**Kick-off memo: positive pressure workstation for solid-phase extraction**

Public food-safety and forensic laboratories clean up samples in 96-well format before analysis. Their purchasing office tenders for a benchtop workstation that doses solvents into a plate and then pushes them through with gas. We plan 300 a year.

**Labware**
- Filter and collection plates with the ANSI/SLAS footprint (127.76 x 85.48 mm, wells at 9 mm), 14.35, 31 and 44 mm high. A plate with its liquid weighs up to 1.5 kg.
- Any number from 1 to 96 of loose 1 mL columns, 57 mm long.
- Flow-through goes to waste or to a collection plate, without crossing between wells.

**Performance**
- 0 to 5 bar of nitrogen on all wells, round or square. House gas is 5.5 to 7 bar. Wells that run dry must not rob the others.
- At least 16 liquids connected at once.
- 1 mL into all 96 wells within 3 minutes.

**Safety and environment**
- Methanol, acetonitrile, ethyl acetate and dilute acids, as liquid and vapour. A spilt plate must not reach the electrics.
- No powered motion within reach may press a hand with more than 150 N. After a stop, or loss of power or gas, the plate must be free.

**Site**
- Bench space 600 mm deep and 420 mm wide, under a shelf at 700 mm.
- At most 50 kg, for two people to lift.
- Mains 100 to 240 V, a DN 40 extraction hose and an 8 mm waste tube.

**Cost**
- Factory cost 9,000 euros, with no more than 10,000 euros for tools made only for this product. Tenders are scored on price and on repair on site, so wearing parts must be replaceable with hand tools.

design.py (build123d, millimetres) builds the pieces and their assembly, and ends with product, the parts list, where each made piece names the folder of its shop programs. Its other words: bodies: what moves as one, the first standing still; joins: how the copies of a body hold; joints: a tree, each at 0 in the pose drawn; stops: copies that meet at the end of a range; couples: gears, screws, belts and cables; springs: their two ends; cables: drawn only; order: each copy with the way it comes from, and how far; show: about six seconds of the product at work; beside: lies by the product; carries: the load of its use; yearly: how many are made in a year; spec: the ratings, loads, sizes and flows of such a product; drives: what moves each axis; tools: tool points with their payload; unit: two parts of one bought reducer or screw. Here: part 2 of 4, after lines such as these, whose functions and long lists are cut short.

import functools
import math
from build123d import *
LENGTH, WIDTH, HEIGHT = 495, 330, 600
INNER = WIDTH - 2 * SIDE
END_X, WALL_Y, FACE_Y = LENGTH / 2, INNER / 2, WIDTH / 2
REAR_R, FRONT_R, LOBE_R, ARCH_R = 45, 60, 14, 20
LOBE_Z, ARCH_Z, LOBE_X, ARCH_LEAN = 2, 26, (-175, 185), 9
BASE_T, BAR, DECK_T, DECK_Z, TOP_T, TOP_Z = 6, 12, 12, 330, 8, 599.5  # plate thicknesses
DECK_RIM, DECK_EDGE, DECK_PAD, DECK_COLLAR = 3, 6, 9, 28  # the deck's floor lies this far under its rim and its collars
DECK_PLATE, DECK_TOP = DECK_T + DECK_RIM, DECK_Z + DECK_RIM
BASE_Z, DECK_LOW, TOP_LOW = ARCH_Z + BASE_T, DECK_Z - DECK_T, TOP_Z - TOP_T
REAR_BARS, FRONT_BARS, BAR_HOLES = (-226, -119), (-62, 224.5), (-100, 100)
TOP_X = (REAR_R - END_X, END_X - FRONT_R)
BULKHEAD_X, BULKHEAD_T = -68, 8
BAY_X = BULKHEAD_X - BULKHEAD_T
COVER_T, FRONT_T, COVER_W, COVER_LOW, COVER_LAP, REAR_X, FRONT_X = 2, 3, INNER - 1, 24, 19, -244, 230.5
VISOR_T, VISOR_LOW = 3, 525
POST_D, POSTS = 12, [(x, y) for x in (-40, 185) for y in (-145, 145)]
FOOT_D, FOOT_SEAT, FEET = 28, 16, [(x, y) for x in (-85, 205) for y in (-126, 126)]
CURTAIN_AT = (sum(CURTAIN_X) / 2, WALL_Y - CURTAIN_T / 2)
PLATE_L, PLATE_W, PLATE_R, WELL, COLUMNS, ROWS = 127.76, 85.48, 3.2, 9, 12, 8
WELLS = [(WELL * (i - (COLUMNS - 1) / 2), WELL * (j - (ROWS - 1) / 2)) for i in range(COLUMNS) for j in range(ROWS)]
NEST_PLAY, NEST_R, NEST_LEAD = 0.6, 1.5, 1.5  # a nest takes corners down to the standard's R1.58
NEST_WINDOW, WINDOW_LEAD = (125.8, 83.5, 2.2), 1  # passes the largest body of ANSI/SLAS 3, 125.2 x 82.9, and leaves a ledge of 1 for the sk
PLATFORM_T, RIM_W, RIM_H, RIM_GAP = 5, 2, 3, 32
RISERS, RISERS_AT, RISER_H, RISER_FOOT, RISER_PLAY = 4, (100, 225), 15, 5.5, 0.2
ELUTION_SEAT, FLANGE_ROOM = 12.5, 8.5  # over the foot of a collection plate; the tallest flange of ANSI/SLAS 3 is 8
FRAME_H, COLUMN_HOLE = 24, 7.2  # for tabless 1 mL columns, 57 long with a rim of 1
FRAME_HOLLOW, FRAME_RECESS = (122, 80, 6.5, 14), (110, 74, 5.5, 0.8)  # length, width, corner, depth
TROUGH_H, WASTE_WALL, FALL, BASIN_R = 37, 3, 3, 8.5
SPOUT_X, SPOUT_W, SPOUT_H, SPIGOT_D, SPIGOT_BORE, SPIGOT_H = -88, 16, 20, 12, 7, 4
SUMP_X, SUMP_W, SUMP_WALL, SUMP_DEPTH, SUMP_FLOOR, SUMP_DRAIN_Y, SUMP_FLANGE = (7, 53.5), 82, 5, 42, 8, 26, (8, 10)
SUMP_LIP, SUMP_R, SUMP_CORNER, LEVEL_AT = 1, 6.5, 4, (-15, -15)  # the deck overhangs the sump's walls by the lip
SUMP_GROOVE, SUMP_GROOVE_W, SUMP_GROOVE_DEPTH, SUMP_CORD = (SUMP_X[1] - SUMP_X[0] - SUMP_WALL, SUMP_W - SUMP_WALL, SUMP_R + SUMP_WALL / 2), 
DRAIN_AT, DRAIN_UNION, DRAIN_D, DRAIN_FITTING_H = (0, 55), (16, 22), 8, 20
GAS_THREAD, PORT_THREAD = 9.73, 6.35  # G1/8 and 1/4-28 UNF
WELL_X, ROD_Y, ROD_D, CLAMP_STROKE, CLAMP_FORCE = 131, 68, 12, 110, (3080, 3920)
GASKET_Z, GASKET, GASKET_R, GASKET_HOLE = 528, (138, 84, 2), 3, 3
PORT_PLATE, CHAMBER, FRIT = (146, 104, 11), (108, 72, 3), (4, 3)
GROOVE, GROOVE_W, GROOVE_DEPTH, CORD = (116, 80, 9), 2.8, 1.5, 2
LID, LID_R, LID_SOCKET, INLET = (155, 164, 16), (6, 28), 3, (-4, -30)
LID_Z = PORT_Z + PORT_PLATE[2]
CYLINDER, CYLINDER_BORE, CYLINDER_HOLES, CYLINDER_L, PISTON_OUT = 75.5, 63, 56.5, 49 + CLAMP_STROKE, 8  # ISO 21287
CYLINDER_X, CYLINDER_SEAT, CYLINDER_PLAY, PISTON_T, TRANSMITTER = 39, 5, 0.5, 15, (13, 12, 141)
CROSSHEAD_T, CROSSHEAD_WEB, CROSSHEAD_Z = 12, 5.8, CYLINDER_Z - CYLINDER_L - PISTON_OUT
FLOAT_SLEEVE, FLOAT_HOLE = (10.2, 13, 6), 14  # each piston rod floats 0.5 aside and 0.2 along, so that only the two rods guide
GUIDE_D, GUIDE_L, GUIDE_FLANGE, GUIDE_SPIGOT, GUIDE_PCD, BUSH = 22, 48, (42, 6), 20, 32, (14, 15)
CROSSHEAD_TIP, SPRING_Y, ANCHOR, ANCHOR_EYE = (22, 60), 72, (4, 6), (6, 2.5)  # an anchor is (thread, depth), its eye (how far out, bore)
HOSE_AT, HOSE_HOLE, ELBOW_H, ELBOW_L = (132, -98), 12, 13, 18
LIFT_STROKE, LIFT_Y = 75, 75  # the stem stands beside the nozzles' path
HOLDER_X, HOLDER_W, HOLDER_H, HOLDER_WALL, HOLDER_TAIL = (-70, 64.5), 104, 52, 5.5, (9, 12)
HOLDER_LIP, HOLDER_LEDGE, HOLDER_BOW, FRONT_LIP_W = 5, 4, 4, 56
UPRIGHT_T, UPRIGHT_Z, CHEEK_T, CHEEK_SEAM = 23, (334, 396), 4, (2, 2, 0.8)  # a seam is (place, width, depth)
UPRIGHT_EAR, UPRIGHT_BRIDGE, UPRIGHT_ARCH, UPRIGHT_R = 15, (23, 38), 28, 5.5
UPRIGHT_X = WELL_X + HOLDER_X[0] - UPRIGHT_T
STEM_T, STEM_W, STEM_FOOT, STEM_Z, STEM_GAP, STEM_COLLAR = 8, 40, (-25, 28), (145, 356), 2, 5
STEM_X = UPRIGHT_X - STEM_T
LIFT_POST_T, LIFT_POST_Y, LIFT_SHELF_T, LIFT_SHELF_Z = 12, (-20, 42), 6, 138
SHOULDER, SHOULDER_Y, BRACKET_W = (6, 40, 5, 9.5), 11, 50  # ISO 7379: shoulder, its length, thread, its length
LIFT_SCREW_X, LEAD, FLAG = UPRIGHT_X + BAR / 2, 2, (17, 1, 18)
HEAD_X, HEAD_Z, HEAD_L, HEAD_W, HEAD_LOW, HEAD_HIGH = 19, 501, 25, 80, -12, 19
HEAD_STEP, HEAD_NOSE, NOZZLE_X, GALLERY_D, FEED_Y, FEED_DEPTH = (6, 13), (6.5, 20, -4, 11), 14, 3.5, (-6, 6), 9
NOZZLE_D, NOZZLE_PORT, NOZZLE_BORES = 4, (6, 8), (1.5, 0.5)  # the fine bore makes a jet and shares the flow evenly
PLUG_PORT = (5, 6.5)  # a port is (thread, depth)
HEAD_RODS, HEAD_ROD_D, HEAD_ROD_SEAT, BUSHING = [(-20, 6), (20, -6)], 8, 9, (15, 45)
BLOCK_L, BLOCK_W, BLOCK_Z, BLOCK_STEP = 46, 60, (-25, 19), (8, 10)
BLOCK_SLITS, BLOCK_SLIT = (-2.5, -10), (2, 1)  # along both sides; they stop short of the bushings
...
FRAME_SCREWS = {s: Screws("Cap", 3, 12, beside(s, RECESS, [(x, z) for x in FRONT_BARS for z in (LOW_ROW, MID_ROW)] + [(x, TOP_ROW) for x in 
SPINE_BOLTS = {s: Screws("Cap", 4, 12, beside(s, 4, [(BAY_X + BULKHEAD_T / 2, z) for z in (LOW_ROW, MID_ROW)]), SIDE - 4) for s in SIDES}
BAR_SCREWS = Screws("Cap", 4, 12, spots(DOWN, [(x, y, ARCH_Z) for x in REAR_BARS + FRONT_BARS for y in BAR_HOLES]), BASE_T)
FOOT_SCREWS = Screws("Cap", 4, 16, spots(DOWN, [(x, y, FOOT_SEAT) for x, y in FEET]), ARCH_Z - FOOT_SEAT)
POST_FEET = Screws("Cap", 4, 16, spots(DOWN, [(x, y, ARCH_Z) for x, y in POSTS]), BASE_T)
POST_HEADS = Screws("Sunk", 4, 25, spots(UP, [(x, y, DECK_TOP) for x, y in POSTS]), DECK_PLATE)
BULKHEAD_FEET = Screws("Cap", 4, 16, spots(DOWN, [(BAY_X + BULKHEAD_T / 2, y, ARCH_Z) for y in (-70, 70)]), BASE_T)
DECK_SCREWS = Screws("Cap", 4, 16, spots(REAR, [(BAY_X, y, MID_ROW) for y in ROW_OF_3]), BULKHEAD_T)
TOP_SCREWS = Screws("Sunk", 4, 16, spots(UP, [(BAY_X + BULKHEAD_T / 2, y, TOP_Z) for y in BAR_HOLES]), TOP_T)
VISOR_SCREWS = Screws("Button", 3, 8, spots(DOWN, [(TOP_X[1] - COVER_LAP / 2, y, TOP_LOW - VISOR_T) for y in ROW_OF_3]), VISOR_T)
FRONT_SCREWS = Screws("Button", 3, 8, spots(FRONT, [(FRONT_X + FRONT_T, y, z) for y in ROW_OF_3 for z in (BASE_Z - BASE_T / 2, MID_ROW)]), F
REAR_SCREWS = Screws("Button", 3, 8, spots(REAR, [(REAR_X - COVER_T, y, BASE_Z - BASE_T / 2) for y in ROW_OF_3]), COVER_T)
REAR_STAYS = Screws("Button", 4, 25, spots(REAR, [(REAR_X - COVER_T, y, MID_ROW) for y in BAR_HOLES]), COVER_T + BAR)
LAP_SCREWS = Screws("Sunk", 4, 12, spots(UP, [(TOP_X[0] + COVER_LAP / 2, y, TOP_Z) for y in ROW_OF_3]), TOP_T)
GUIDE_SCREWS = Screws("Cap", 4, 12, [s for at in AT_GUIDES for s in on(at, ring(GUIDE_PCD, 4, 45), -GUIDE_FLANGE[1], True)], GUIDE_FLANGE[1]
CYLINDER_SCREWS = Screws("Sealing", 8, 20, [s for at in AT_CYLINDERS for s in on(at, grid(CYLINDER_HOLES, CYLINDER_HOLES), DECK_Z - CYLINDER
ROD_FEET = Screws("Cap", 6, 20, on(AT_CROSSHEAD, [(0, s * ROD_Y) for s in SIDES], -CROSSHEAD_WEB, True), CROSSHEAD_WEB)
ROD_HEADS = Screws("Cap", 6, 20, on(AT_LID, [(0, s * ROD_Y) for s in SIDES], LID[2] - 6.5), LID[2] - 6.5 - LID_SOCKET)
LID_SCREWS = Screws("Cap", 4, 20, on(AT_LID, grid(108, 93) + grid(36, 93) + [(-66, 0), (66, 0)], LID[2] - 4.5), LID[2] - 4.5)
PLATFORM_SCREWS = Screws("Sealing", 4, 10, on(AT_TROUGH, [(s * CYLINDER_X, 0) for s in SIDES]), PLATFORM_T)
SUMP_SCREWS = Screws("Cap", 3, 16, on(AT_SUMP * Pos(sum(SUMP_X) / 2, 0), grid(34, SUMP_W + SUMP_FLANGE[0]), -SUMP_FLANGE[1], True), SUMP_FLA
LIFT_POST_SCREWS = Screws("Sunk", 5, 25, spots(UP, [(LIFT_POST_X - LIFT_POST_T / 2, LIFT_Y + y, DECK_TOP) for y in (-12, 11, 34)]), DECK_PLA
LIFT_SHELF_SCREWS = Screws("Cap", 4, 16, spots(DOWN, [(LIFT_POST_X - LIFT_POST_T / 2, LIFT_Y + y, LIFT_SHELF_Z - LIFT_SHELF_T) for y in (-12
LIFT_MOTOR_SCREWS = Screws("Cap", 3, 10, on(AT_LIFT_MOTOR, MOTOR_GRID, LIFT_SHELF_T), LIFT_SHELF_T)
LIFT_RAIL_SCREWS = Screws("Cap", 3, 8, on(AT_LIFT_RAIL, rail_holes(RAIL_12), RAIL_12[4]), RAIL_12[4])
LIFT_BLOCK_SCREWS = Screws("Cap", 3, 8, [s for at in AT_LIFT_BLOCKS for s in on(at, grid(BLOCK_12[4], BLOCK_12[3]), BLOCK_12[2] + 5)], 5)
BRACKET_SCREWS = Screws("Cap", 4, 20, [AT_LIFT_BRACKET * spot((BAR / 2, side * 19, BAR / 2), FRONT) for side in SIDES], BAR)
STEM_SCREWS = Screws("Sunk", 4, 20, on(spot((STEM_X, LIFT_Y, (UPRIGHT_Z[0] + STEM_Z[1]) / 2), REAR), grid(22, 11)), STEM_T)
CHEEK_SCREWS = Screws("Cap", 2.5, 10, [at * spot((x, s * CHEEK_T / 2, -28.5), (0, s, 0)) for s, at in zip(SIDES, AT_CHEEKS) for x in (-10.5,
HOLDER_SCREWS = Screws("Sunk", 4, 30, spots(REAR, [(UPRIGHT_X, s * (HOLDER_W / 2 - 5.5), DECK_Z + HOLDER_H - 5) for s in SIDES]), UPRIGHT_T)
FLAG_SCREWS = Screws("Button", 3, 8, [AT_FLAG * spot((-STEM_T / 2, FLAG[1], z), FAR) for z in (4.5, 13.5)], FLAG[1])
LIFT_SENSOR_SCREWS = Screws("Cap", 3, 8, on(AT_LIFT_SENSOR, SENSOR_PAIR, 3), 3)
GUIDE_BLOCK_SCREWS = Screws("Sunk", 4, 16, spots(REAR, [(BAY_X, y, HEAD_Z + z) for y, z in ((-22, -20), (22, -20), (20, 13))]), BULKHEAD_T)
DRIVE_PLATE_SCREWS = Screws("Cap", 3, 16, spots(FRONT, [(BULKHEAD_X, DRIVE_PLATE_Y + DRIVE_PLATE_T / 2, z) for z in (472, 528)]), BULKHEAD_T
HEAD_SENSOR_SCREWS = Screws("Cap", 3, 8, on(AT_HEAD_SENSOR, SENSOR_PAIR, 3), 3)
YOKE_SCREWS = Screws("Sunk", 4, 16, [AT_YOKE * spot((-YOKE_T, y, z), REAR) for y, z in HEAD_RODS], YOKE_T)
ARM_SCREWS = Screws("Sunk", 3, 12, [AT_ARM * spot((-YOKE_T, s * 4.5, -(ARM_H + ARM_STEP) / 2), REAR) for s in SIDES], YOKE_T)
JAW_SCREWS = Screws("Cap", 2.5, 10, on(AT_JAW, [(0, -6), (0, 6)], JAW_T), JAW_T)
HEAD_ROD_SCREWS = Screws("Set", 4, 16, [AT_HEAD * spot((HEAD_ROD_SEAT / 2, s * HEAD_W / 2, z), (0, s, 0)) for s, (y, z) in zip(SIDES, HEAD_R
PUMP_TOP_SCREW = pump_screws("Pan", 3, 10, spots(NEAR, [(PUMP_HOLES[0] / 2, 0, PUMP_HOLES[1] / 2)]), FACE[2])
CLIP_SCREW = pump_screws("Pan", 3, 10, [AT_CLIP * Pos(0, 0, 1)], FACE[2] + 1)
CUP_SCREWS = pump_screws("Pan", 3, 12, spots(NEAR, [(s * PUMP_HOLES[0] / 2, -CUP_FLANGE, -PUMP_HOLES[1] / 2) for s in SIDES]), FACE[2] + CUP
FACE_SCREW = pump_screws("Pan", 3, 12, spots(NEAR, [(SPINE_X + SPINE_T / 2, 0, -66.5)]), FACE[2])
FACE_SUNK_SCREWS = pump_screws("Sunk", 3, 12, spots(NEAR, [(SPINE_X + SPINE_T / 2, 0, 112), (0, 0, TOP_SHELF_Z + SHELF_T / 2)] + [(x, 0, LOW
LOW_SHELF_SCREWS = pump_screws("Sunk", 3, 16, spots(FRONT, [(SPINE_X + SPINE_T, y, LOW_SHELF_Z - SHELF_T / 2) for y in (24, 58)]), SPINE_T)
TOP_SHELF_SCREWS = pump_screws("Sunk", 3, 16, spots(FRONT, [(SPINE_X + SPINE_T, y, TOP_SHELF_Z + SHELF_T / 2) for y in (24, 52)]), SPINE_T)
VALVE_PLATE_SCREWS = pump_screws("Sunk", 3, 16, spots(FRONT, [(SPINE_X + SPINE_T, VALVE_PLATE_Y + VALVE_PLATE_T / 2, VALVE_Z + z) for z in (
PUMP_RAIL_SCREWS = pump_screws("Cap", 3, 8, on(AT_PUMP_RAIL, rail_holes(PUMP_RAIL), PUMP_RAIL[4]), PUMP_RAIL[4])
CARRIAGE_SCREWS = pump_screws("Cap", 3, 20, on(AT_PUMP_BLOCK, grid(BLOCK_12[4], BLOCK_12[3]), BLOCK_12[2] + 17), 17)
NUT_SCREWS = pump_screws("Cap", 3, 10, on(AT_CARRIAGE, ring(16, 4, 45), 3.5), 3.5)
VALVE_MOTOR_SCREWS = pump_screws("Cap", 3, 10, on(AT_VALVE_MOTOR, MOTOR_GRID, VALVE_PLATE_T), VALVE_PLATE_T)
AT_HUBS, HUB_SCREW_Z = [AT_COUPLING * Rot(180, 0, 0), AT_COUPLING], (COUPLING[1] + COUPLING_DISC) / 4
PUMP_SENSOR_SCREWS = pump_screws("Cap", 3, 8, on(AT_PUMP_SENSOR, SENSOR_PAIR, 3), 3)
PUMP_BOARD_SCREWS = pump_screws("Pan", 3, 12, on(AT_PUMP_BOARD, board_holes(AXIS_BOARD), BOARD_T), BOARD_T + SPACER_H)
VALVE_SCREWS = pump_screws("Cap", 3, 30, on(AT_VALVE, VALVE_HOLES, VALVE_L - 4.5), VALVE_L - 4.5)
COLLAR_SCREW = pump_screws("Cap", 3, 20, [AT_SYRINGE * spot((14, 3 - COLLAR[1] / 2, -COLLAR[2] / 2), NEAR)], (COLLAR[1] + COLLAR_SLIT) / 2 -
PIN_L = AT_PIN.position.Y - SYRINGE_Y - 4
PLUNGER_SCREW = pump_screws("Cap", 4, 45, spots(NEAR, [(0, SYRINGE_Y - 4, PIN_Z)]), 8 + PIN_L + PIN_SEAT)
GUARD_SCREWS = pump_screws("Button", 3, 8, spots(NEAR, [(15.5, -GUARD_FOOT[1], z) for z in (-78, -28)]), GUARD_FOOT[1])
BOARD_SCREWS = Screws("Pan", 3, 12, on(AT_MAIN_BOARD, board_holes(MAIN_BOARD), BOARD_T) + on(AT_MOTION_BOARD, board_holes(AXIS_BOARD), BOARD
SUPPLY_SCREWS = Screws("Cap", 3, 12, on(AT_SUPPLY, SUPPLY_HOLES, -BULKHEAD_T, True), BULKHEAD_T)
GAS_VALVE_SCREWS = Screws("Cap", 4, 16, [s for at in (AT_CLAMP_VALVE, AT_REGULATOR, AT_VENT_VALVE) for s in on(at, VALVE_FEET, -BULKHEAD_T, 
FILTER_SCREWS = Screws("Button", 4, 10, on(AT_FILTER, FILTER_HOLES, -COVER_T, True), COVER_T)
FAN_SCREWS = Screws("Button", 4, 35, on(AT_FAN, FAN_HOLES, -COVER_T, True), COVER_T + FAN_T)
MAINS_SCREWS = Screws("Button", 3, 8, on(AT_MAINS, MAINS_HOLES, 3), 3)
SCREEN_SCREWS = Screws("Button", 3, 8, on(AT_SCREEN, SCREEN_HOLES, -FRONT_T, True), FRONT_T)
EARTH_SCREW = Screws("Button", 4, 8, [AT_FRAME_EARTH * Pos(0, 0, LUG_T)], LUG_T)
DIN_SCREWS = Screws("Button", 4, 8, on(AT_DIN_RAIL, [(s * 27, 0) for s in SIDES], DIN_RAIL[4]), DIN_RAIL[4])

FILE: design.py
def make_base():
    with BuildPart() as base:
        block(REAR_X, FRONT_X, -WALL_Y, WALL_Y, 0, BASE_T)
        for screws in (BAR_SCREWS, POST_FEET, BULKHEAD_FEET):
            screws.clear(AT_BASE)
        FOOT_SCREWS.tap(AT_BASE, BASE_T)
        FRONT_SCREWS.tap(AT_BASE)
        REAR_SCREWS.tap(AT_BASE)
    return base.part


def make_cross_bar():
    with BuildPart() as bar:
        Box(BAR, INNER, BAR)
        tapped([spot((0, side * WALL_Y, 0), (0, side, 0)) for side in SIDES], 3, 8)
        drill(spots(UP, [(0, y, BAR / 2) for y in BAR_HOLES]), 4, BAR)
    return bar.part


def tapped_rod(d, length, thread, depth, ends=2):
    """A rod along z with chamfered ends, tapped at the bottom or at both."""
    spun((0, 0), (d / 2 - 0.5, 0), (d / 2, 0.5), (d / 2, length - 0.5), (d / 2 - 0.5, length), (0, length))
    tapped([spot((0, 0, 0), DOWN), Pos(0, 0, length)][:ends], thread, depth)


def make_deck_post():
    with BuildPart() as post:
        tapped_rod(POST_D, DECK_LOW - BASE_Z, 4, 11.5)
    return post.part


def round_stem(gap, radius):
    """The lift stem's section, this much larger all round."""
    return oblong(STEM_X - gap, UPRIGHT_X + gap, LIFT_Y - STEM_W / 2 - gap, LIFT_Y + STEM_W / 2 + gap, radius)


def cylinder_seat():
    """One pocket under the deck for both cylinders."""
    half = CYLINDER / 2 + CYLINDER_PLAY
    return oblong(WELL_X - CYLINDER_X - half, WELL_X + CYLINDER_X + half, -half, half, 6.5)


def sump_mouth(lip):
    """The inside of the sump, this much smaller all round."""
    wall = SUMP_WALL + lip
    return oblong(SUMP_X[0] + wall, SUMP_X[1] - wall, wall - SUMP_W / 2, SUMP_W / 2 - wall, SUMP_R)


def deck_basin():
    """The deck's floor, which drains into the sump: a rim runs all round it, and every other opening stands on a collar."""
    (rear, front), y = (BULKHEAD_X + DECK_EDGE, FRONT_X - DECK_EDGE), WALL_Y - DECK_EDGE
    (pad_rear, pad_y), pad_front = (POSTS[1][0] + DECK_PAD, POSTS[1][1] - DECK_PAD), POSTS[-1][0] - DECK_PAD
    lift = LIFT_POST_X - LIFT_POST_T - 3, UPRIGHT_X + STEM_GAP + STEM_COLLAR, LIFT_Y - STEM_W / 2 - STEM_GAP - STEM_COLLAR, LIFT_Y + LIFT_POST_Y[1] + 1
    with BuildSketch() as floor:
        add(mirrored((front, pad_y, 5.5), (pad_front, pad_y, 3), (pad_front, y, 5.5), (pad_rear, y, 5.5), (pad_rear, pad_y, 3), (rear, pad_y, 5.5)))
        add(oblong(*lift, 4), mode=Mode.SUBTRACT)
        with Locations((WELL_X, ROD_Y)):
            Circle(DECK_COLLAR / 2, mode=Mode.SUBTRACT)
        with Locations((WELL_X, (HOSE_AT[1] - ROD_Y) / 2)):
            SlotCenterToCenter(-HOSE_AT[1] - ROD_Y, DECK_COLLAR, rotation=90, mode=Mode.SUBTRACT)
    return floor.sketch


def make_deck():
    top, basin = Pos(0, 0, DECK_PLATE), Plane.XY.offset(DECK_T) * deck_basin()
    with BuildPart() as deck:
        with BuildSketch():
            add(outline((BULKHEAD_X, -WALL_Y), (FRONT_X, -WALL_Y), (FRONT_X, WALL_Y), (BULKHEAD_X, WALL_Y)))
            add([round_stem(STEM_GAP, 3.5), sump_mouth(SUMP_LIP)], mode=Mode.SUBTRACT)
        extrude(amount=DECK_PLATE)
        extrude(basin, DECK_RIM, dir=UP, mode=Mode.SUBTRACT)
        extrude(cylinder_seat(), CYLINDER_SEAT, mode=Mode.SUBTRACT)
        seat(spots(DOWN, [(WELL_X, side * ROD_Y, 0) for side in SIDES]), GUIDE_SPIGOT, DECK_PLATE)
        drill(on(top, [HOSE_AT]), HOSE_HOLE, DECK_PLATE)
        drill(on(top, [(CURTAIN_AT[0], side * CURTAIN_AT[1]) for side in SIDES]), 6, DECK_PLATE)
        tapped([AT_DECK.inverse() * at for at in TOP_ANCHORS], ANCHOR[0], ANCHOR[1] + 1.5)
        for screws in (POST_HEADS, CYLINDER_SCREWS, LIFT_POST_SCREWS):
            screws.clear(AT_DECK)
        for screws in (GUIDE_SCREWS, SUMP_SCREWS, DECK_SCREWS, FRONT_SCREWS, *FRAME_SCREWS.values()):
            screws.tap(AT_DECK)
        PLATFORM_SCREWS.tap(AT_DECK, DECK_T - CYLINDER_SEAT)
    return deck.part

def make_bulkhead():
    with BuildPart() as bulkhead:
        with BuildSketch(Plane.YZ):
            add(outline((-WALL_Y, BASE_Z), (WALL_Y, BASE_Z), (WALL_Y, TOP_LOW), (-WALL_Y, TOP_LOW)))
            add([oblong(*CABLE_WINDOW, WINDOW_CORNER), oblong(*HOSE_WINDOW, WINDOW_CORNER)], mode=Mode.SUBTRACT)
            add(oblong(BELT_Y - 10.5, BELT_Y + 10.5, ARM_Z - ARM_H - 5, BELT_Z + 10, 4), mode=Mode.SUBTRACT)  # belt and its arm
            with Locations(*[(y, HEAD_Z + z) for y, z in HEAD_RODS]):
                Circle(HEAD_ROD_D / 2 + 1, mode=Mode.SUBTRACT)
            with Locations(DUCT_AT):
                Circle(DUCT_HOLE / 2, mode=Mode.SUBTRACT)
        extrude(amount=BULKHEAD_T)
        for screws in (DECK_SCREWS, GUIDE_BLOCK_SCREWS, DRIVE_PLATE_SCREWS, SUPPLY_SCREWS, GAS_VALVE_SCREWS):
            screws.clear(AT_BULKHEAD)
        for screws in (BULKHEAD_FEET, TOP_SCREWS, *SPINE_BOLTS.values()):
            screws.tap(AT_BULKHEAD)
        for screws in (BOARD_SCREWS, EARTH_SCREW, DIN_SCREWS):
            screws.tap(AT_BULKHEAD, BULKHEAD_T)
    return bulkhead.part


def make_top_plate():
    with BuildPart() as top:
        block(*TOP_X, -WALL_Y, WALL_Y, 0, TOP_T)
        drill([Pos(*TUBES_AT, TOP_T)], 22, TOP_T)
        TOP_SCREWS.clear(AT_TOP)
        LAP_SCREWS.clear(AT_TOP)
        VISOR_SCREWS.tap(AT_TOP, TOP_T)
        for screws in (*PANEL_SCREWS.values(), *EDGE_SCREWS.values(), *FRAME_SCREWS.values()):
            screws.tap(AT_TOP)
    return top.part


def bent_strip(x_end, x_side, z_end, z_top, radius, t):
    """The section of a cover that rises along x_side, and turns along z_top; these are its outer faces."""
    inner = x_side + math.copysign(t, x_end - x_side)
    return outline((x_side, z_end), (x_side, z_top, radius), (x_end, z_top), (x_end, z_top - t), (inner, z_top - t, radius - t), (inner, z_end))


REAR_BEND_R, VISOR_R = TOP_X[0] - REAR_X + COVER_T, FRONT_R - HEIGHT + TOP_LOW


def make_rear_cover():
    outer = -COVER_T
    with BuildPart() as cover:
        extrude(Plane.XZ * bent_strip(TOP_X[0] + COVER_LAP - REAR_X, outer, COVER_LOW, TOP_LOW, REAR_BEND_R, COVER_T), COVER_W / 2, both=True)
        with BuildSketch(Plane.YZ):
            with Locations(MAINS_AT):
                RectangleRounded(*MAINS_CUT, 2)
            with Locations(VENTS_AT):
                with GridLocations(0, 8, 1, 9):
                    SlotOverall(70, 4)
            for rise, length in ((0, 56), (7, 54), (14, 48), (21, 36)):  # fan grille
                with Locations(*{(FAN_AT[0], FAN_AT[1] + side * rise) for side in SIDES}):
                    SlotOverall(length, 4)
        extrude(amount=outer, mode=Mode.SUBTRACT)
        inside = spot((0, 0, 0), FRONT)
        drill(on(inside, [FILTER_AT]), 13, COVER_T)
        drill(on(inside, [DUCT_AT]), DUCT_HOLE, COVER_T)
        drill(on(inside, [EARTH_AT]), 4, COVER_T)
        drill(MAINS_SCREWS.seen_from(AT_REAR_COVER), 4.2, COVER_T, 3)
        drill(LAP_SCREWS.seen_from(AT_REAR_COVER), 5.4, COVER_T, TOP_T)
        for screws in (REAR_SCREWS, REAR_STAYS, FILTER_SCREWS, FAN_SCREWS):
            screws.clear(AT_REAR_COVER, play=LASER_PLAY)
    return cover.part


def make_front_cover():
    with BuildPart() as cover:
        with BuildSketch(Plane.YZ):
            add(oblong(-COVER_W / 2, COVER_W / 2, COVER_LOW, DECK_TOP, 2))
            with Locations(SCREEN_AT):
                RectangleRounded(SCREEN[0] - 19, SCREEN[1] - 19, 2, mode=Mode.SUBTRACT)
            with Locations(STOP_AT, RESET_AT):
                Circle(22.5 / 2, mode=Mode.SUBTRACT)  # IEC 60947-5-1, 22 mm
        extrude(amount=FRONT_T)
        FRONT_SCREWS.clear(AT_FRONT_COVER, play=LASER_PLAY)
        SCREEN_SCREWS.clear(AT_FRONT_COVER, play=LASER_PLAY)
    return cover.part


def make_visor():
    with BuildPart() as visor:
        extrude(Plane.XZ * bent_strip(-COVER_LAP, VISOR_R, VISOR_LOW - TOP_LOW, 0, VISOR_R, VISOR_T), COVER_W / 2, both=True)
        VISOR_SCREWS.clear(AT_VISOR, play=LASER_PLAY)
    return visor.part


def make_exhaust_duct():
    """Takes the chamber's vapour through the electrics bay, to a spigot on the back."""
    length = BULKHEAD_X - REAR_X + COVER_T + sum(DUCT_OUT)
    with BuildPart() as duct:
        boss([HERE], DUCT_D, length)
        drill([Pos(0, 0, length)], DUCT_D - 2 * DUCT_WALL, length)
    return duct.part


# ---------------------------------------------------------------- manifold clamp
def make_manifold_lid():
    length, width, t = LID
    with BuildPart() as lid:
        extrude(oblong(-length / 2, length / 2, -width / 2, width / 2, *LID_R), t)
        seat(spots(DOWN, [(0, side * ROD_Y, 0) for side in SIDES]), ROD_D, LID_SOCKET)
        drill([Pos(*INLET, t)], GAS_THREAD, t)
        ROD_HEADS.clear(AT_LID, 11)
        LID_SCREWS.clear(AT_LID, 8)
    return lid.part


def make_port_plate():
    length, width, t = PORT_PLATE
    floor = on(Pos(0, 0, t - CHAMBER[2]), WELLS)
    with BuildPart() as plate:
        with BuildSketch():
            RectangleRounded(length, width, 6)
        extrude(amount=t)
        with BuildSketch(Plane.XY.offset(t)):
            RectangleRounded(*CHAMBER[:2], 5.5)
        extrude(amount=-CHAMBER[2], mode=Mode.SUBTRACT)
        seal_groove(Pos(0, 0, t), GROOVE, GROOVE_W, GROOVE_DEPTH)
        drill(floor, *FRIT)
        drill(floor, FRIT[0] - REAMED, FRIT[1] + 0.6)
        drill(floor, 2, t)
        LID_SCREWS.tap(AT_PORT_PLATE, t)
    return plate.part


def make_face_gasket():
    with BuildPart() as gasket:
        with BuildSketch():
            RectangleRounded(*GASKET[:2], GASKET_R)
            with Locations(*WELLS):
                Circle(GASKET_HOLE / 2, mode=Mode.SUBTRACT)
        extrude(amount=GASKET[2])
    return gasket.part


def make_clamp_rod():
    with BuildPart() as rod:
        tapped_rod(ROD_D - FIT, LID_Z + LID_SOCKET - CROSSHEAD_Z, 6, 16)
    return rod.part


def make_rod_guide():
    (flange, t), r, spigot = GUIDE_FLANGE, GUIDE_D / 2, (GUIDE_SPIGOT - FIT) / 2
    with BuildPart() as guide:
        spun((BUSH[0] / 2 + 0.5, -GUIDE_L), (r - 0.5, -GUIDE_L), (r, 0.5 - GUIDE_L), (r, -t), (flange / 2, -t), (flange / 2, 0), (spigot, 0), (spigot, DECK_PLATE - 0.5),
             (spigot - 0.5, DECK_PLATE), (BUSH[0] / 2 + 0.5, DECK_PLATE), (BUSH[0] / 2, DECK_PLATE - 0.5), (BUSH[0] / 2, 0.5 - GUIDE_L))
        drill(on(HERE, ring(GUIDE_PCD, 4, 45)), CLEARANCE[4], t)
    return guide.part


def make_crosshead():
    x, y, rim, (tip, neck) = CYLINDER_X + 16, ROD_Y + 14, 16, CROSSHEAD_TIP
    with BuildPart() as crosshead:
        extrude(mirrored((x, rim, 10), (tip, neck, 10), (tip, y, 4), (-tip, y, 4), (-tip, neck, 10), (-x, rim, 10)), CROSSHEAD_T, dir=DOWN)
        tapped([AT_CROSSHEAD.inverse() * at for at in LOW_ANCHORS], ANCHOR[0], ANCHOR[1] + 1.5)
        pistons = spots(DOWN, [(side * CYLINDER_X, 0, -CROSSHEAD_T) for side in SIDES])
        drill(pistons, FLOAT_HOLE, CROSSHEAD_T)
        drill(pistons, 20, CROSSHEAD_T - CROSSHEAD_WEB)
        ROD_FEET.clear(AT_CROSSHEAD, 11)  # tightened with the clamp shut, where the bushes set the rods
    return crosshead.part


# ---------------------------------------------------------------- rack lift
def make_rack_holder():
    (x0, x1), half, seat = HOLDER_X, HOLDER_W / 2, HOLDER_H - HOLDER_LIP
    with BuildPart() as holder:
        block(x0, x1, -half, half, 0, HOLDER_H)
        block(x0, x1, HOLDER_WALL - half, half - HOLDER_WALL, 0, seat - HOLDER_LEDGE, Mode.SUBTRACT)  # straddles the trough or a collection plate
        block(x0, x0 + HOLDER_TAIL[0], -half, half, 0, HOLDER_H - HOLDER_TAIL[1], Mode.SUBTRACT)
        with BuildSketch(Plane.XY.offset(seat - HOLDER_LEDGE)):  # closes the nest at the front
            with BuildLine():
                ThreePointArc((x1, -half), (x1 + HOLDER_BOW, 0), (x1, half))
                Line((x1, half), (x1, -half))
            make_face()
        extrude(amount=HOLDER_LIP + HOLDER_LEDGE)
        nest(HOLDER_H, HOLDER_LIP)
        for side in SIDES:  # the front corners are open
            block(0, x1 + HOLDER_BOW, side * FRONT_LIP_W / 2, side * (PLATE_W + NEST_PLAY) / 2, seat, HOLDER_H, Mode.SUBTRACT)
        nest_window(HOLDER_H, seat - HOLDER_LEDGE)
        HOLDER_SCREWS.tap(AT_HOLDER)
    return holder.part


def make_labware_platform():
    """Locates the trough or a collection plate on all four sides; the mouths of a 44 mm plate stand 2 inside the skirt above."""
    top = PLATFORM_T + RIM_H
    with BuildPart() as platform:
        extrude(footprint(NEST_PLAY + 2 * RIM_W, NEST_R + RIM_W), top)
        nest(top, RIM_H)
        block(-PLATE_L, 0, -RIM_GAP / 2, RIM_GAP / 2, PLATFORM_T, top, Mode.SUBTRACT)  # for the trough's spout
        PLATFORM_SCREWS.clear(AT_HOLDER)
    return platform.part


def riser_outline(play=0):
    return footprint(NEST_PLAY + 2 * RIM_W + play, NEST_R + RIM_W + play / 2)


def stacking_block(height):
    """A body on a foot that fits every nest."""
    extrude(footprint(NEST_PLAY - RISER_PLAY, PLATE_R), RISER_FOOT)
    extrude(Plane.XY.offset(RISER_FOOT) * riser_outline(), height - RISER_FOOT)


def make_plate_riser():
    """Stacks in the holder, on the platform, on the elution collar or on its like."""
    with BuildPart() as riser:
        stacking_block(RISER_H + RIM_H)
        nest(RISER_H + RIM_H, RIM_H)
        nest_window(RISER_H)
    return riser.part


def make_elution_collar():
    """Stands on a riser's rim, round the collection plate in that riser, and carries a low filter plate right over its wells. From the collection plate's foot."""
    with BuildPart() as collar:
        extrude(riser_outline(2 * (RISER_PLAY + RIM_W)), ELUTION_SEAT + RIM_H)
        extrude(riser_outline(2 * RISER_PLAY), RIM_H, mode=Mode.SUBTRACT)
        extrude(footprint(2 * NEST_PLAY, NEST_WINDOW[2]), FLANGE_ROOM, mode=Mode.SUBTRACT)
        nest(ELUTION_SEAT + RIM_H, RIM_H)
        nest_window(ELUTION_SEAT, FLANGE_ROOM)
    return collar.part


def make_column_frame():
    """Holds 1 to 96 columns, on two risers. Their rims stand 0.2 over its border, so the gasket seals on them and then bears on the border all round, however it is filled."""
    with BuildPart() as frame:
        stacking_block(FRAME_H)
        extrude(centred(*FRAME_HOLLOW[:3]), FRAME_HOLLOW[3], mode=Mode.SUBTRACT)
        extrude(Plane.XY.offset(FRAME_H) * centred(*FRAME_RECESS[:3]), FRAME_RECESS[3], dir=DOWN, mode=Mode.SUBTRACT)
        drill(on(HERE, WELLS, FRAME_H), COLUMN_HOLE, FRAME_H)
    return frame.part


def make_upright():
    half, high, r, (low, deck) = HOLDER_W / 2, UPRIGHT_Z[1] - UPRIGHT_Z[0], UPRIGHT_R, UPRIGHT_BRIDGE
    ear, arch, arm, arm_top = half - UPRIGHT_EAR, UPRIGHT_ARCH / 2, LIFT_Y + STEM_W / 2, STEM_Z[1] - UPRIGHT_Z[0]
    with BuildPart() as upright:
        with BuildSketch(Plane.YZ):  # an arch over the trough's spout, and an arm to the stem
            add(outline((-half, 0), (-arch, 0), (-arch, low, r), (arch, low, r), (arch, 0), (arm, 0), (arm, arm_top), (half, arm_top, r),
                        (half, high), (ear, high), (ear, deck, r), (-ear, deck, r), (-ear, high), (-half, high)))
        extrude(amount=UPRIGHT_T)
        HOLDER_SCREWS.clear(AT_UPRIGHT)
        STEM_SCREWS.tap(AT_UPRIGHT)
        CHEEK_SCREWS.tap(AT_UPRIGHT)
    return upright.part


def make_cheek():
    with BuildPart() as cheek:
        extrude(Plane.XZ * outline((-14.5, -33, 1), (0, -33, 1), (0, -26, 1), (15.5, -26, 1), (15.5, 0, 3), (-14.5, 0, 1)), CHEEK_T / 2, both=True)
        with Locations(*[(CHEEK_SEAM[0], side * CHEEK_T / 2, 0) for side in SIDES]):
            Box(CHEEK_SEAM[1], 2 * CHEEK_SEAM[2], 33, align=BELOW, mode=Mode.SUBTRACT)
        drill(CHEEK_SCREWS.seen_from(AT_CHEEKS[0])[:2], CLEARANCE[2.5], CHEEK_T)
    return cheek.part


def make_lift_stem():
    (near, far), neck, high = STEM_FOOT, STEM_W / 2, STEM_Z[1] - STEM_Z[0]
    shoulder = DECK_LOW - LIFT_STROKE - STEM_Z[0]  # meets the deck at the top of the stroke
    with BuildPart() as stem:
        with BuildSketch(Plane.YZ):
            add(outline((near, 0, 2), (far, 0, 2), (far, shoulder, 1), (neck, shoulder, 1), (neck, high, 2), (-neck, high, 2), (-neck, shoulder, 1), (near, shoulder, 1)))
        extrude(amount=STEM_T)
        STEM_SCREWS.clear(AT_STEM)
        LIFT_BLOCK_SCREWS.clear(AT_STEM, 6.5)
        BRACKET_SCREWS.tap(AT_STEM, STEM_T)
        FLAG_SCREWS.tap(AT_STEM)
    return stem.part


def make_lift_post():
    with BuildPart() as post:
        block(-LIFT_POST_T, 0, *LIFT_POST_Y, LIFT_SHELF_Z - DECK_LOW, 0)
        LIFT_POST_SCREWS.tap(AT_LIFT_POST)
        LIFT_SHELF_SCREWS.tap(AT_LIFT_POST)
        LIFT_RAIL_SCREWS.tap(AT_LIFT_POST)
        LIFT_SENSOR_SCREWS.tap(AT_LIFT_POST)
    return post.part


def make_lift_shelf():
    with BuildPart() as shelf:
        extrude(oblong(LIFT_POST_X - LIFT_POST_T - LIFT_SCREW_X - 2, 22, -22, 22, 3), LIFT_SHELF_T, dir=DOWN)
        drill([HERE], MOTOR_PILOT + LASER_PLAY, LIFT_SHELF_T)
        LIFT_MOTOR_SCREWS.clear(AT_LIFT_SHELF)
        LIFT_SHELF_SCREWS.clear(AT_LIFT_SHELF)
    return shelf.part


def make_home_flag():
    with BuildPart() as flag:
        extrude(Plane.XZ * oblong(-FLAG[0], 0, 0, FLAG[2], 1), FLAG[1], dir=FAR)
        FLAG_SCREWS.clear(AT_FLAG, play=LASER_PLAY)
    return flag.part


def make_lift_bracket():
    """Stands on two springs over the lift's nut, which hangs from it on shoulder screws."""
    with BuildPart() as bracket:
        Box(BAR, BRACKET_W, BAR, align=ABOVE)
        drill([Pos(0, 0, BAR)], CLEARANCE[8], BAR)
        drill(on(HERE, SHOULDERS, BAR), SHOULDER[2], BAR)
        BRACKET_SCREWS.clear(AT_LIFT_BRACKET)
    return bracket.part


# ---------------------------------------------------------------- waste
def trough_spout():
    wall, half = -PLATE_L / 2, SPOUT_W / 2
    return mirrored((0, PLATE_W / 4), (wall, PLATE_W / 4), (wall, half, BASIN_R), (SPOUT_X - half, half, half - 0.5))


def trough_basin():
    """On the sloping floor, from the outlet: a gutter, and a basin whose rear wall leads to it."""
    gutter, half = SPOUT_W / 2 - WASTE_WALL, PLATE_W / 2 - WASTE_WALL
    rear, front = -PLATE_L / 2 - SPOUT_X + WASTE_WALL + 2, PLATE_L / 2 - SPOUT_X - WASTE_WALL
    return TROUGH_SLOPE * mirrored((front, half, BASIN_R), (rear + 4, half, BASIN_R), (rear, gutter, 2), (-gutter, gutter, gutter - 0.5))


def make_waste_trough():
    with BuildPart() as trough:
        extrude(footprint(0, PLATE_R), TROUGH_H)
        extrude(trough_spout(), SPOUT_H)
        extrude(trough_basin(), TROUGH_H, mode=Mode.SUBTRACT)
        boss([Pos(SPOUT_X, 0)], SPIGOT_D, SPIGOT_H, -SPIGOT_H)  # hangs free over the sump's mouth
        drill([spot((SPOUT_X, 0, -SPIGOT_H), DOWN)], SPIGOT_BORE, SPOUT_H)
    return trough.part


def sump_basin():
    half = SUMP_W / 2 - SUMP_WALL
    return SUMP_SLOPE * oblong(SUMP_X[0] + SUMP_WALL, SUMP_X[1] - SUMP_WALL, -half - SUMP_DRAIN_Y, half - SUMP_DRAIN_Y - 2, SUMP_R)


def make_purge_sump():
    """Hangs under the deck. Takes the drips of the parked nozzles, the flush at each change of solvent, what the trough pours and what is spilt."""
    half = SUMP_W / 2 + SUMP_FLANGE[0]
    with BuildPart() as sump:
        extrude(oblong(*SUMP_X, -SUMP_W / 2, SUMP_W / 2, SUMP_CORNER), SUMP_DEPTH, dir=DOWN)
        extrude(oblong(*SUMP_X, -half, half, SUMP_CORNER), SUMP_FLANGE[1], dir=DOWN)
        seal_groove(Pos(sum(SUMP_X) / 2, 0), SUMP_GROOVE, SUMP_GROOVE_W, SUMP_GROOVE_DEPTH)
        extrude(sump_basin(), SUMP_DEPTH, mode=Mode.SUBTRACT)
        drill([SUMP_OUTLET], GAS_THREAD, SUMP_DEPTH / 2)
        drill([LEVEL_PORT], GAS_THREAD, 2 * SUMP_WALL)
        SUMP_SCREWS.clear(AT_SUMP)
    return sump.part

# ---------------------------------------------------------------- dispense head
def make_dispense_head():
    half, (nose, nose_w, nose_low, nose_high) = HEAD_W / 2, HEAD_NOSE
    with BuildPart() as head:
        extrude(Plane.XY.offset(HEAD_LOW) * oblong(0, HEAD_L, -half, half, 1, 2), HEAD_HIGH - HEAD_LOW)
        block(0, HEAD_STEP[0], -half, half, HEAD_STEP[1], HEAD_HIGH, Mode.SUBTRACT)
        flank = [(HEAD_L - 1, nose_w + 5), (HEAD_L, nose_w + 5), (HEAD_L, nose_w, 6), (HEAD_L + nose, nose_w / 2, 3)]
        extrude(Plane.XY.offset(nose_low) * outline(*[(x, -y, *r) for x, y, *r in flank], *flank[::-1]), nose_high - nose_low)
        seat(spots(REAR, [(0, y, z) for y, z in HEAD_RODS]), HEAD_ROD_D, HEAD_ROD_SEAT)
        drill(HEAD_ROD_SCREWS.seen_from(AT_HEAD), 4, half - HEAD_RODS[1][0])
        drill(GALLERY_ENDS, GALLERY_D, half)  # one gallery feeds all nozzles
        for ports, (thread, depth) in ((GALLERY_ENDS, PLUG_PORT), (FEEDS, (FEED_DEPTH - 1.5, FEED_DEPTH))):  # 1/4-28 UNF flat-bottom ports
            drill(ports, PORT_THREAD, thread)
            drill(ports, 5.4, depth)
        drill(NOZZLES, NOZZLE_D, NOZZLE_PORT[0])  # each nozzle seals on the floor of its port
        drill(NOZZLES, NOZZLE_D - PITCH[NOZZLE_D], NOZZLE_PORT[1])
        drill(NOZZLES, NOZZLE_BORES[0], -HEAD_LOW)
        drill(FEEDS, 1.5, NOZZLE_X)
    return head.part


def make_head_rod():
    with BuildPart() as rod:
        tapped_rod(HEAD_ROD_D - FIT, HEAD_X + HEAD_ROD_SEAT - YOKE_X, 4, 11.5, ends=1)
    return rod.part


def make_guide_block():
    half, (low, high), bushings = BLOCK_W / 2, BLOCK_Z, spots(REAR, [(0, y, z) for y, z in HEAD_RODS])
    with BuildPart() as guide:
        profile = outline((0, low), (BLOCK_L - BLOCK_STEP[0], low, 3), (BLOCK_L - BLOCK_STEP[0], low + BLOCK_STEP[1] - 2, 4.5), (BLOCK_L, low + BLOCK_STEP[1]), (BLOCK_L, high, 3), (0, high))
        extrude(Plane.XZ * profile, half, both=True)
        seat(bushings, *BUSHING)  # shut in by the bulkhead
        drill(bushings, HEAD_ROD_D + 1, BLOCK_L)
        block(0, BLOCK_L, -TUBE_CHANNEL[0] / 2, TUBE_CHANNEL[0] / 2, TUBE_CHANNEL[1], high, Mode.SUBTRACT)  # the solvent tubes' loop rolls in here
        with Locations(*[(BLOCK_L / 2, side * half, z) for side in SIDES for z in BLOCK_SLITS]):
            Box(BLOCK_L, 2 * BLOCK_SLIT[1], BLOCK_SLIT[0], mode=Mode.SUBTRACT)
        GUIDE_BLOCK_SCREWS.tap(AT_GUIDE_BLOCK)
        tapped([AT_GUIDE_BLOCK.inverse() * AT_IDLER * Pos(0, 0, IDLER_FOOT)], IDLER_STUD[0], IDLER_STUD[1] + 2)
    return guide.part


def make_yoke():
    finger, top, low, edge = FINGER_Z - HEAD_Z, ARM_Z - ARM_STEP - HEAD_Z, ARM_Z - ARM_H - HEAD_Z, BELT_Y + ARM_W / 2
    with BuildPart() as yoke:
        with BuildSketch(Plane.YZ):
            add(outline((-28, -2, 4), (22, finger - 1, 4), (edge - 1, finger - 1), (edge - 1, finger + 1), (BELT_Y - 2, finger + 1, 3.5), (BELT_Y - 2, low - 1, 3.5),
                        (edge, low - 1), (edge, top), (28, top, 4), (-12, 14, 4), (-28, 14, 4)))
        extrude(amount=-YOKE_T)
        YOKE_SCREWS.clear(AT_YOKE)
        ARM_SCREWS.clear(AT_YOKE)
    return yoke.part


def make_belt_arm():
    with BuildPart() as arm:
        block(0, ARM_L, -ARM_W / 2, ARM_W / 2, -ARM_H, BELT_T)
        block(0, ARM_L - ARM_PAD, -ARM_W / 2, ARM_W / 2, -ARM_STEP, BELT_T, Mode.SUBTRACT)
        block(0, ARM_L, -BELT_W / 2 - 0.25, BELT_W / 2 + 0.25, 0, BELT_T, Mode.SUBTRACT)  # the belt's back lies here, and the jaw seats beside it
        ARM_SCREWS.tap(AT_ARM)
        JAW_SCREWS.tap(AT_ARM, ARM_H + BELT_T)
    return arm.part


def make_belt_jaw():
    with BuildPart() as jaw:
        with BuildSketch():
            Rectangle(ARM_PAD, ARM_W)
        extrude(amount=JAW_T)
        with Locations(*[(x, 0) for x in JAW_GROOVES]):  # for the belt's teeth
            Box(JAW_GROOVE[0], ARM_W, JAW_GROOVE[1], align=ABOVE, mode=Mode.SUBTRACT)
        JAW_SCREWS.clear(AT_JAW)
    return jaw.part


def motor_slots(angle):
    """Slots for a motor's pilot and screws, along its belt."""
    with BuildSketch() as slots:
        SlotCenterToCenter(BELT_SET, MOTOR_PILOT + 0.2, angle)
        with Locations(*MOTOR_GRID):
            SlotCenterToCenter(BELT_SET, CLEARANCE[3], angle)
    return slots.sketch


def make_drive_plate():
    low, high = (z - BELT_Z for z in DRIVE_PLATE_Z)
    with BuildPart() as plate:
        with BuildSketch(Plane.XZ):
            add(outline((-22, low, 3), (BAY_X - HEAD_MOTOR_X, low), (BAY_X - HEAD_MOTOR_X, high), (-22, high, 3)))
            add(oblong(35, 120, low + 14, high - 14, 10), mode=Mode.SUBTRACT)
            add(motor_slots(0), mode=Mode.SUBTRACT)
        extrude(amount=-DRIVE_PLATE_T)
        HEAD_SENSOR_SCREWS.tap(AT_DRIVE_PLATE, DRIVE_PLATE_T)
        DRIVE_PLATE_SCREWS.tap(AT_DRIVE_PLATE)
    return plate.part


# ---------------------------------------------------------------- syringe pump
def make_pump_face():
    with BuildPart() as face:
        with BuildSketch(Plane.XZ):
            RectangleRounded(*FACE[:2], 3)
            with Locations((0, PIN_Z - PLUNGER_STROKE / 2 - 1)):
                SlotCenterToCenter(PLUNGER_STROKE + 4, SLOT_W, rotation=90, mode=Mode.SUBTRACT)
        extrude(amount=-FACE[2])
        drill([AT_VALVE], 12, FACE[2])
        for screws in (PUMP_TOP_SCREW, CLIP_SCREW, CUP_SCREWS, FACE_SCREW, FACE_SUNK_SCREWS):
            screws.clear()
        VALVE_SCREWS.tap(through=FACE[2])
        GUARD_SCREWS.tap(through=FACE[2])
    return face.part


def make_pump_spine():
    (low, high), deep = SPINE_Z, SPINE_Y - FACE[2]
    with BuildPart() as spine:
        with BuildSketch(Plane.YZ):
            add(outline((0, low), (60, low, 6), (deep, -35, 6), (deep, 65, 6), (45, high, 6), (0, high)))
            add([oblong(72, deep - 14, -16, 46, 8), oblong(30, 56, -80, -8, 8)], mode=Mode.SUBTRACT)
        extrude(amount=SPINE_T)
        for screws in (LOW_SHELF_SCREWS, TOP_SHELF_SCREWS, VALVE_PLATE_SCREWS):
            screws.clear(AT_SPINE)
        for screws in (PUMP_RAIL_SCREWS, PUMP_SENSOR_SCREWS, PUMP_BOARD_SCREWS):
            screws.tap(AT_SPINE, SPINE_T)
        FACE_SCREW.tap(AT_SPINE)
        FACE_SUNK_SCREWS.tap(AT_SPINE)
    return spine.part


def make_motor_shelf():
    front, back = FACE[2] - SCREW_Y, PUMP_CENTRES + 22
    with BuildPart() as shelf:
        extrude(outline((-SPINE_X, front), (SPINE_X, front), (SPINE_X, back, 3), (-SPINE_X, back, 3)), SHELF_T, dir=DOWN)
        seat([HERE], BEARING_SEAT, BEARING[2])
        drill([HERE], 13, SHELF_T)
        extrude(Pos(0, PUMP_CENTRES) * motor_slots(90), SHELF_T, dir=DOWN, mode=Mode.SUBTRACT)
        LOW_SHELF_SCREWS.tap(AT_LOW_SHELF)
        FACE_SUNK_SCREWS.tap(AT_LOW_SHELF)
    return shelf.part


def make_bearing_shelf():
    front, under = FACE[2] - SCREW_Y, spot((0, 0, 0), DOWN)
    with BuildPart() as shelf:
        extrude(outline((-14, front), (SPINE_X, front), (SPINE_X, 14), (-14, 14, 10)), SHELF_T)
        seat([under], BEARING[1], BEARING[2] + SHIM[2])  # its floor takes the screw's thrust while the syringe fills, through bearing and shim
        drill([under], 13, SHELF_T)
        TOP_SHELF_SCREWS.tap(AT_TOP_SHELF)
        FACE_SUNK_SCREWS.tap(AT_TOP_SHELF)
    return shelf.part


def make_valve_plate():
    with BuildPart() as plate:
        with BuildSketch(Plane.XZ):
            add(outline((-SPINE_X, -22, 3), (SPINE_X, -22), (SPINE_X, 22), (-SPINE_X, 22, 3)))
            Circle((MOTOR_PILOT + 0.3) / 2, mode=Mode.SUBTRACT)
        extrude(amount=-VALVE_PLATE_T)
        VALVE_MOTOR_SCREWS.clear(AT_VALVE_PLATE)
        VALVE_PLATE_SCREWS.tap(AT_VALVE_PLATE)
    return plate.part


def make_carriage():
    side, pad, front = CARRIAGE_SIDE, SPINE_X - BLOCK_12[2], AT_PIN.position.Y - SCREW_Y
    high = CARRIAGE_TOP - LOW_SHELF_Z - PLUNGER_STROKE  # meets the motor shelf at the end of the stroke
    with BuildPart() as carriage:
        extrude(outline((-side, front, 2), (pad, front), (pad, side), (-side, side, 2)), high, dir=DOWN)
        block(0, SPINE_X - 5, FLAG_Y - 1, FLAG_Y + 1, -FLAG_H, 0)  # home flag
        drill([HERE], 10.4, high)
        seat([AT_CARRIAGE.inverse() * AT_PIN], PIN_D, PIN_SEAT)
        PLUNGER_SCREW.tap(AT_CARRIAGE)
        CARRIAGE_SCREWS.clear(AT_CARRIAGE, 6)
        NUT_SCREWS.tap(AT_CARRIAGE)
    return carriage.part


def make_plunger_pin():
    """A sleeve in the carriage; the plunger's screw goes through it and clamps both."""
    r = (PIN_D - FIT) / 2
    with BuildPart() as pin:
        spun((PIN_BORE / 2, -PIN_SEAT), (r - 0.5, -PIN_SEAT), (r, 0.5 - PIN_SEAT), (r, PIN_L - 0.5), (r - 0.5, PIN_L), (PIN_BORE / 2, PIN_L))
    return pin.part


def make_syringe_collar():
    length, width, t = COLLAR
    with BuildPart() as collar:
        with BuildSketch():
            RectangleRounded(length, width, 2)
            Circle(NECK_D / 2, mode=Mode.SUBTRACT)
            with Locations((length / 2, 0)):
                Rectangle(length, COLLAR_SLIT, mode=Mode.SUBTRACT)
        extrude(amount=-t)
        block(-COLLAR_SEAM / 2, COLLAR_SEAM / 2, -width / 2, COLLAR_SEAM - width / 2, -t, 0, Mode.SUBTRACT)
        COLLAR_SCREW.clear(AT_SYRINGE, 6)
        COLLAR_SCREW.tap(AT_SYRINGE, width / 2)
    return collar.part


def make_drip_cup():
    width, deep, high = CUP
    with BuildPart() as cup:
        extrude(Plane.XZ * outline((-FACE[0] / 2, 0, 3), (FACE[0] / 2, 0, 3), (FACE[0] / 2, high), (-FACE[0] / 2, high)), CUP_FLANGE, dir=NEAR)
        block(-width / 2, width / 2, -deep, 0, 0, high)
        extrude(Plane.XY.offset(high) * oblong(CUP_WALL - width / 2, width / 2 - CUP_WALL, CUP_WALL - deep, -CUP_WALL, 4.5), CUP_DEPTH, dir=DOWN, mode=Mode.SUBTRACT)
        CUP_SCREWS.clear(AT_CUP)
    return cup.part


def make_plunger_guard():
    """Keeps fingers off the plunger, and comes off to change a syringe."""
    (width, deep, wall), (foot, t), (low, high) = GUARD, GUARD_FOOT, GUARD_Z
    half = width / 2
    with BuildPart() as guard:
        extrude(Plane.XY.offset(low) * outline((-half, 0), (-half, -deep, 2), (half, -deep, 2), (half, -t), (foot, -t, 1), (foot, 0)), high - low)
        block(wall - half, half - wall, wall - deep, 0, low, high, Mode.SUBTRACT)
        GUARD_SCREWS.clear()
    return guard.part


def bare_board(size):
    with BuildPart() as board:
        with BuildSketch():
            RectangleRounded(*size, BOARD_R)
            with Locations(*board_holes(size)):
                Circle(1.6, mode=Mode.SUBTRACT)
        extrude(amount=BOARD_T)
    return board.part


def make_axis_board():
    return bare_board(AXIS_BOARD)


def make_main_board():
    return bare_board(MAIN_BOARD)


# ---------------------------------------------------------------- bought parts
def hexagon(across_flats, z0, z1, mode=Mode.ADD):
    with BuildSketch(Plane.XY.offset(z0)) as flats:
        RegularPolygon(across_flats / 2, 6, major_radius=False)
    extrude(flats.sketch, z1 - z0, mode=mode)


@functools.cache
def make_screw(head, d, length):
    r, key = d / 2, {2.5: 2, 3: 2.5, 4: 3, 5: 4, 6: 5, 8: 6, 10: 8}[d]
    tip = [(0, -length), (0.78 * r, -length), (r, 0.11 * d - length)]
    with BuildPart() as screw:
        if head == "Cap":
            rim = {2.5: 2.25, 3: 2.75, 4: 3.5, 6: 5}[d]
            spun(*tip, (r, 0), (rim, 0), (rim, 0.9 * d), (0.9 * rim, d), (0, d))
            hexagon(key, 0.45 * d, d, Mode.SUBTRACT)
        elif head == "Button":
            rim = {3: 2.85, 4: 3.8, 10: 8.75}[d]
            spun(*tip, (r, 0), (rim, 0), (rim, 0.1 * d), (0.75 * d, 0.36 * d), (0.42 * d, 0.55 * d), (0, 0.55 * d))
            hexagon(0.65 * d, 0.2 * d, d, Mode.SUBTRACT)
        elif head == "Pan":
            spun(*tip, (r, 0), (2.8, 0), (2.8, 1.1), (2.4, 1.9), (1.6, 2.4), (0, 2.4))
            block(-1.4, 1.4, -0.3, 0.3, 1, 3, Mode.SUBTRACT)
            block(-0.3, 0.3, -1.4, 1.4, 1, 3, Mode.SUBTRACT)
        elif head in ("Sunk", "Sealing"):
            spun(*tip, (r, -0.62 * d), (1.12 * d, 0), (0, 0))
            hexagon(0.62 * d, -0.44 * d, 0, Mode.SUBTRACT)
        else:
            spun(*tip, (r, 0), (0, 0))
            hexagon(d / 2, -0.4 * d, 0, Mode.SUBTRACT)
    return screw.part


def make_sleeve(bore, d, length):
    with BuildPart() as sleeve:
        boss([HERE], d, length)
        drill([Pos(0, 0, length)], bore, length)
    return sleeve.part


def make_bearing_ring(outer):
    high, play = BEARING[2], 0.04 * outer
    race = [(4.25 + play, 0), (4.25 + play, 1.5 + play), (3.5 + play, 1.5 + play), (3.5 + play, high - 1.5 - play), (4.25 + play, high - 1.5 - play), (4.25 + play, high)]
    with BuildPart() as bearing:
        spun(*race, (BEARING[outer] / 2, high), (BEARING[outer] / 2, 0))
    return bearing.part


def make_nozzle():
    """From the floor of its port, pointing along z."""
    (thread, depth), r, (wide, fine) = NOZZLE_PORT, NOZZLE_D / 2, (d / 2 for d in NOZZLE_BORES)
    with BuildPart() as nozzle:
        hexagon(6, depth + 0.5, depth + 2)
        drill([Pos(0, 0, depth + 2)], NOZZLE_D, 2)
        spun((wide, 0), (1.6, 0), (1.6, depth - thread + 1), (r, depth - thread + 1), (r, depth + 2), (1, depth + 2), (1, depth + 4), (fine, depth + 4), (fine, depth + 1), (wide, depth + 0.5))
    return nozzle.part


def make_gallery_plug():
    """From the floor of its port."""
    (thread, depth), r = PLUG_PORT, PORT_THREAD / 2
    with BuildPart() as plug:
        spun((0, 0), (2.5, 0), (2.5, depth - thread + 1.5), (r, depth - thread + 1.5), (r, depth), (0, depth))
        hexagon(3, depth - 2.5, depth, Mode.SUBTRACT)
    return plug.part


def make_coupling_hub(turn):
    """Half of an Oldham coupling, from the middle of its disc; its tenon is turned so far from its set screw."""
    (d, length), face = COUPLING, COUPLING_DISC / 2
    with BuildPart() as hub:
        with Locations(Pos(0, 0, face) * Rot(0, 0, turn)):
            Box(d - 1, TENON[0], TENON[1], align=BELOW)
        boss([HERE], d, length / 2 - face, face)
        drill([Pos(0, 0, length / 2)], SHAFT_D, length / 2)
        drill([spot((d / 2, 0, HUB_SCREW_Z), FRONT)], 3, d / 2)
    return hub.part


def make_coupling_disc():
    d, face = COUPLING[0], COUPLING_DISC / 2
    with BuildPart() as disc:
        boss([HERE], d, COUPLING_DISC, -face)
        with Locations(Pos(0, 0, -face) * Rot(180, 0, 0), Pos(0, 0, face) * Rot(0, 0, 90)):
            Box(d, *TENON, align=BELOW, mode=Mode.SUBTRACT)
        drill([Pos(0, 0, face)], SHAFT_D + 2, COUPLING_DISC)
    return disc.part


def make_clinch_nut(d, shank, body, high):
    with BuildPart() as nut:
        spun((d / 2, -0.9), (shank / 2, -0.9), (shank / 2, 0), (body / 2, 0), (body / 2, high), (d / 2, high))
    return nut.part


def make_stud():
    with BuildPart() as stud:
        spun((0, 0), (2, 0), (2, 15.5), (1.5, 16), (0, 16))
    return stud.part


def make_nut(d, across_flats, high):
    with BuildPart() as nut:
        hexagon(across_flats, 0, high)
        drill([Pos(0, 0, high)], d, high)
    return nut.part


def make_earth_lug():
    with BuildPart() as lug:
        boss([HERE], 9, LUG_T)
        block(-2, 2, -16, 0, 0, LUG_T)
        block(-2.5, 2.5, -16, -8, 0, 5)
        drill([Pos(0, 0, 1)], 4.3, 1)
    return lug.part


def make_foot():
    r = FOOT_D / 2
    with BuildPart() as foot:
        spun((4.5, 0), (r - 1, 0, 3), (r, ARCH_Z), (2.25, ARCH_Z), (2.25, FOOT_SEAT), (4.5, FOOT_SEAT))
    return foot.part


def make_grommet(bore, d, grip):
    with BuildPart() as grommet:
        spun((bore / 2, -1.5), (d / 2 + 1.5, -1.5), (d / 2 + 1.5, 0), (d / 2, 0), (d / 2, grip), (d / 2 + 1.5, grip), (d / 2 + 1.5, grip + 1.5), (bore / 2, grip + 1.5))
    return grommet.part


def make_edging(window):
    """A rubber strip round a window of the bulkhead."""
    def grown(by):
        return Plane.YZ * oblong(window[0] - by, window[1] + by, window[2] - by, window[3] + by, WINDOW_CORNER + by)
    with BuildPart() as strip:
        extrude(grown(0), BULKHEAD_T)
        extrude(grown(3), EDGING, dir=REAR)
        extrude(Pos(BULKHEAD_T, 0, 0) * grown(3), EDGING)
        extrude(grown(-EDGING), 2 * BULKHEAD_T, both=True, mode=Mode.SUBTRACT)
    return strip.part


def make_drain_union():
    """A bulkhead union; its thread points into the housing."""
    d, length = DRAIN_UNION
    with BuildPart() as union:
        hexagon(19, 0, 4)
        boss([HERE], d, length, -length)
        boss([HERE], DRAIN_D + 5, 8)
        drill([Pos(0, 0, 8)], DRAIN_D - 2, length + 8)
        drill([Pos(0, 0, 8), spot((0, 0, -length), DOWN)], DRAIN_D, 12)
    return union.part


def make_drain_fitting():
    with BuildPart() as fitting:
        boss([HERE], GAS_THREAD, 6, -6)
        hexagon(14, 0, 6)
        boss([HERE], DRAIN_D + 5, DRAIN_FITTING_H)
        drill([Pos(0, 0, DRAIN_FITTING_H)], DRAIN_D - 2, DRAIN_FITTING_H + 6)
        drill([Pos(0, 0, DRAIN_FITTING_H)], DRAIN_D, 12)
    return fitting.part


def make_tube_grommet():
    """Grips both solvent tubes, and is shut between them."""
    with BuildPart() as grommet:
        add(make_grommet(0, 22, TOP_T))
        drill(on(HERE, [(0, y) for y in FEED_Y], TOP_T + 1.5), 3, TOP_T + 3)
    return grommet.part


def make_level_switch():
    """Its prism points into the sump."""
    with BuildPart() as switch:
        spun((0, -10), (3, -7), (3, -SUMP_WALL), (GAS_THREAD / 2, -SUMP_WALL), (GAS_THREAD / 2, 0), (5, 0), (5, 14), (0, 14))
        hexagon(14, 0, 5)
    return switch.part


def make_spring_anchor():
    """Its eye lies along x."""
    (d, depth), (out, bore) = ANCHOR, ANCHOR_EYE
    with BuildPart() as anchor:
        spun((0, -depth), (d / 2 - 0.4, -depth), (d / 2, 0.4 - depth), (d / 2, 0), (0, 0))
        hexagon(7, 0, 2.5)
        block(-1, 1, -3, 3, 2.5, out)
        boss([spot((-1, 0, out), FRONT)], 6, 2)
        drill([spot((1, 0, out), FRONT)], bore, 2)
    return anchor.part
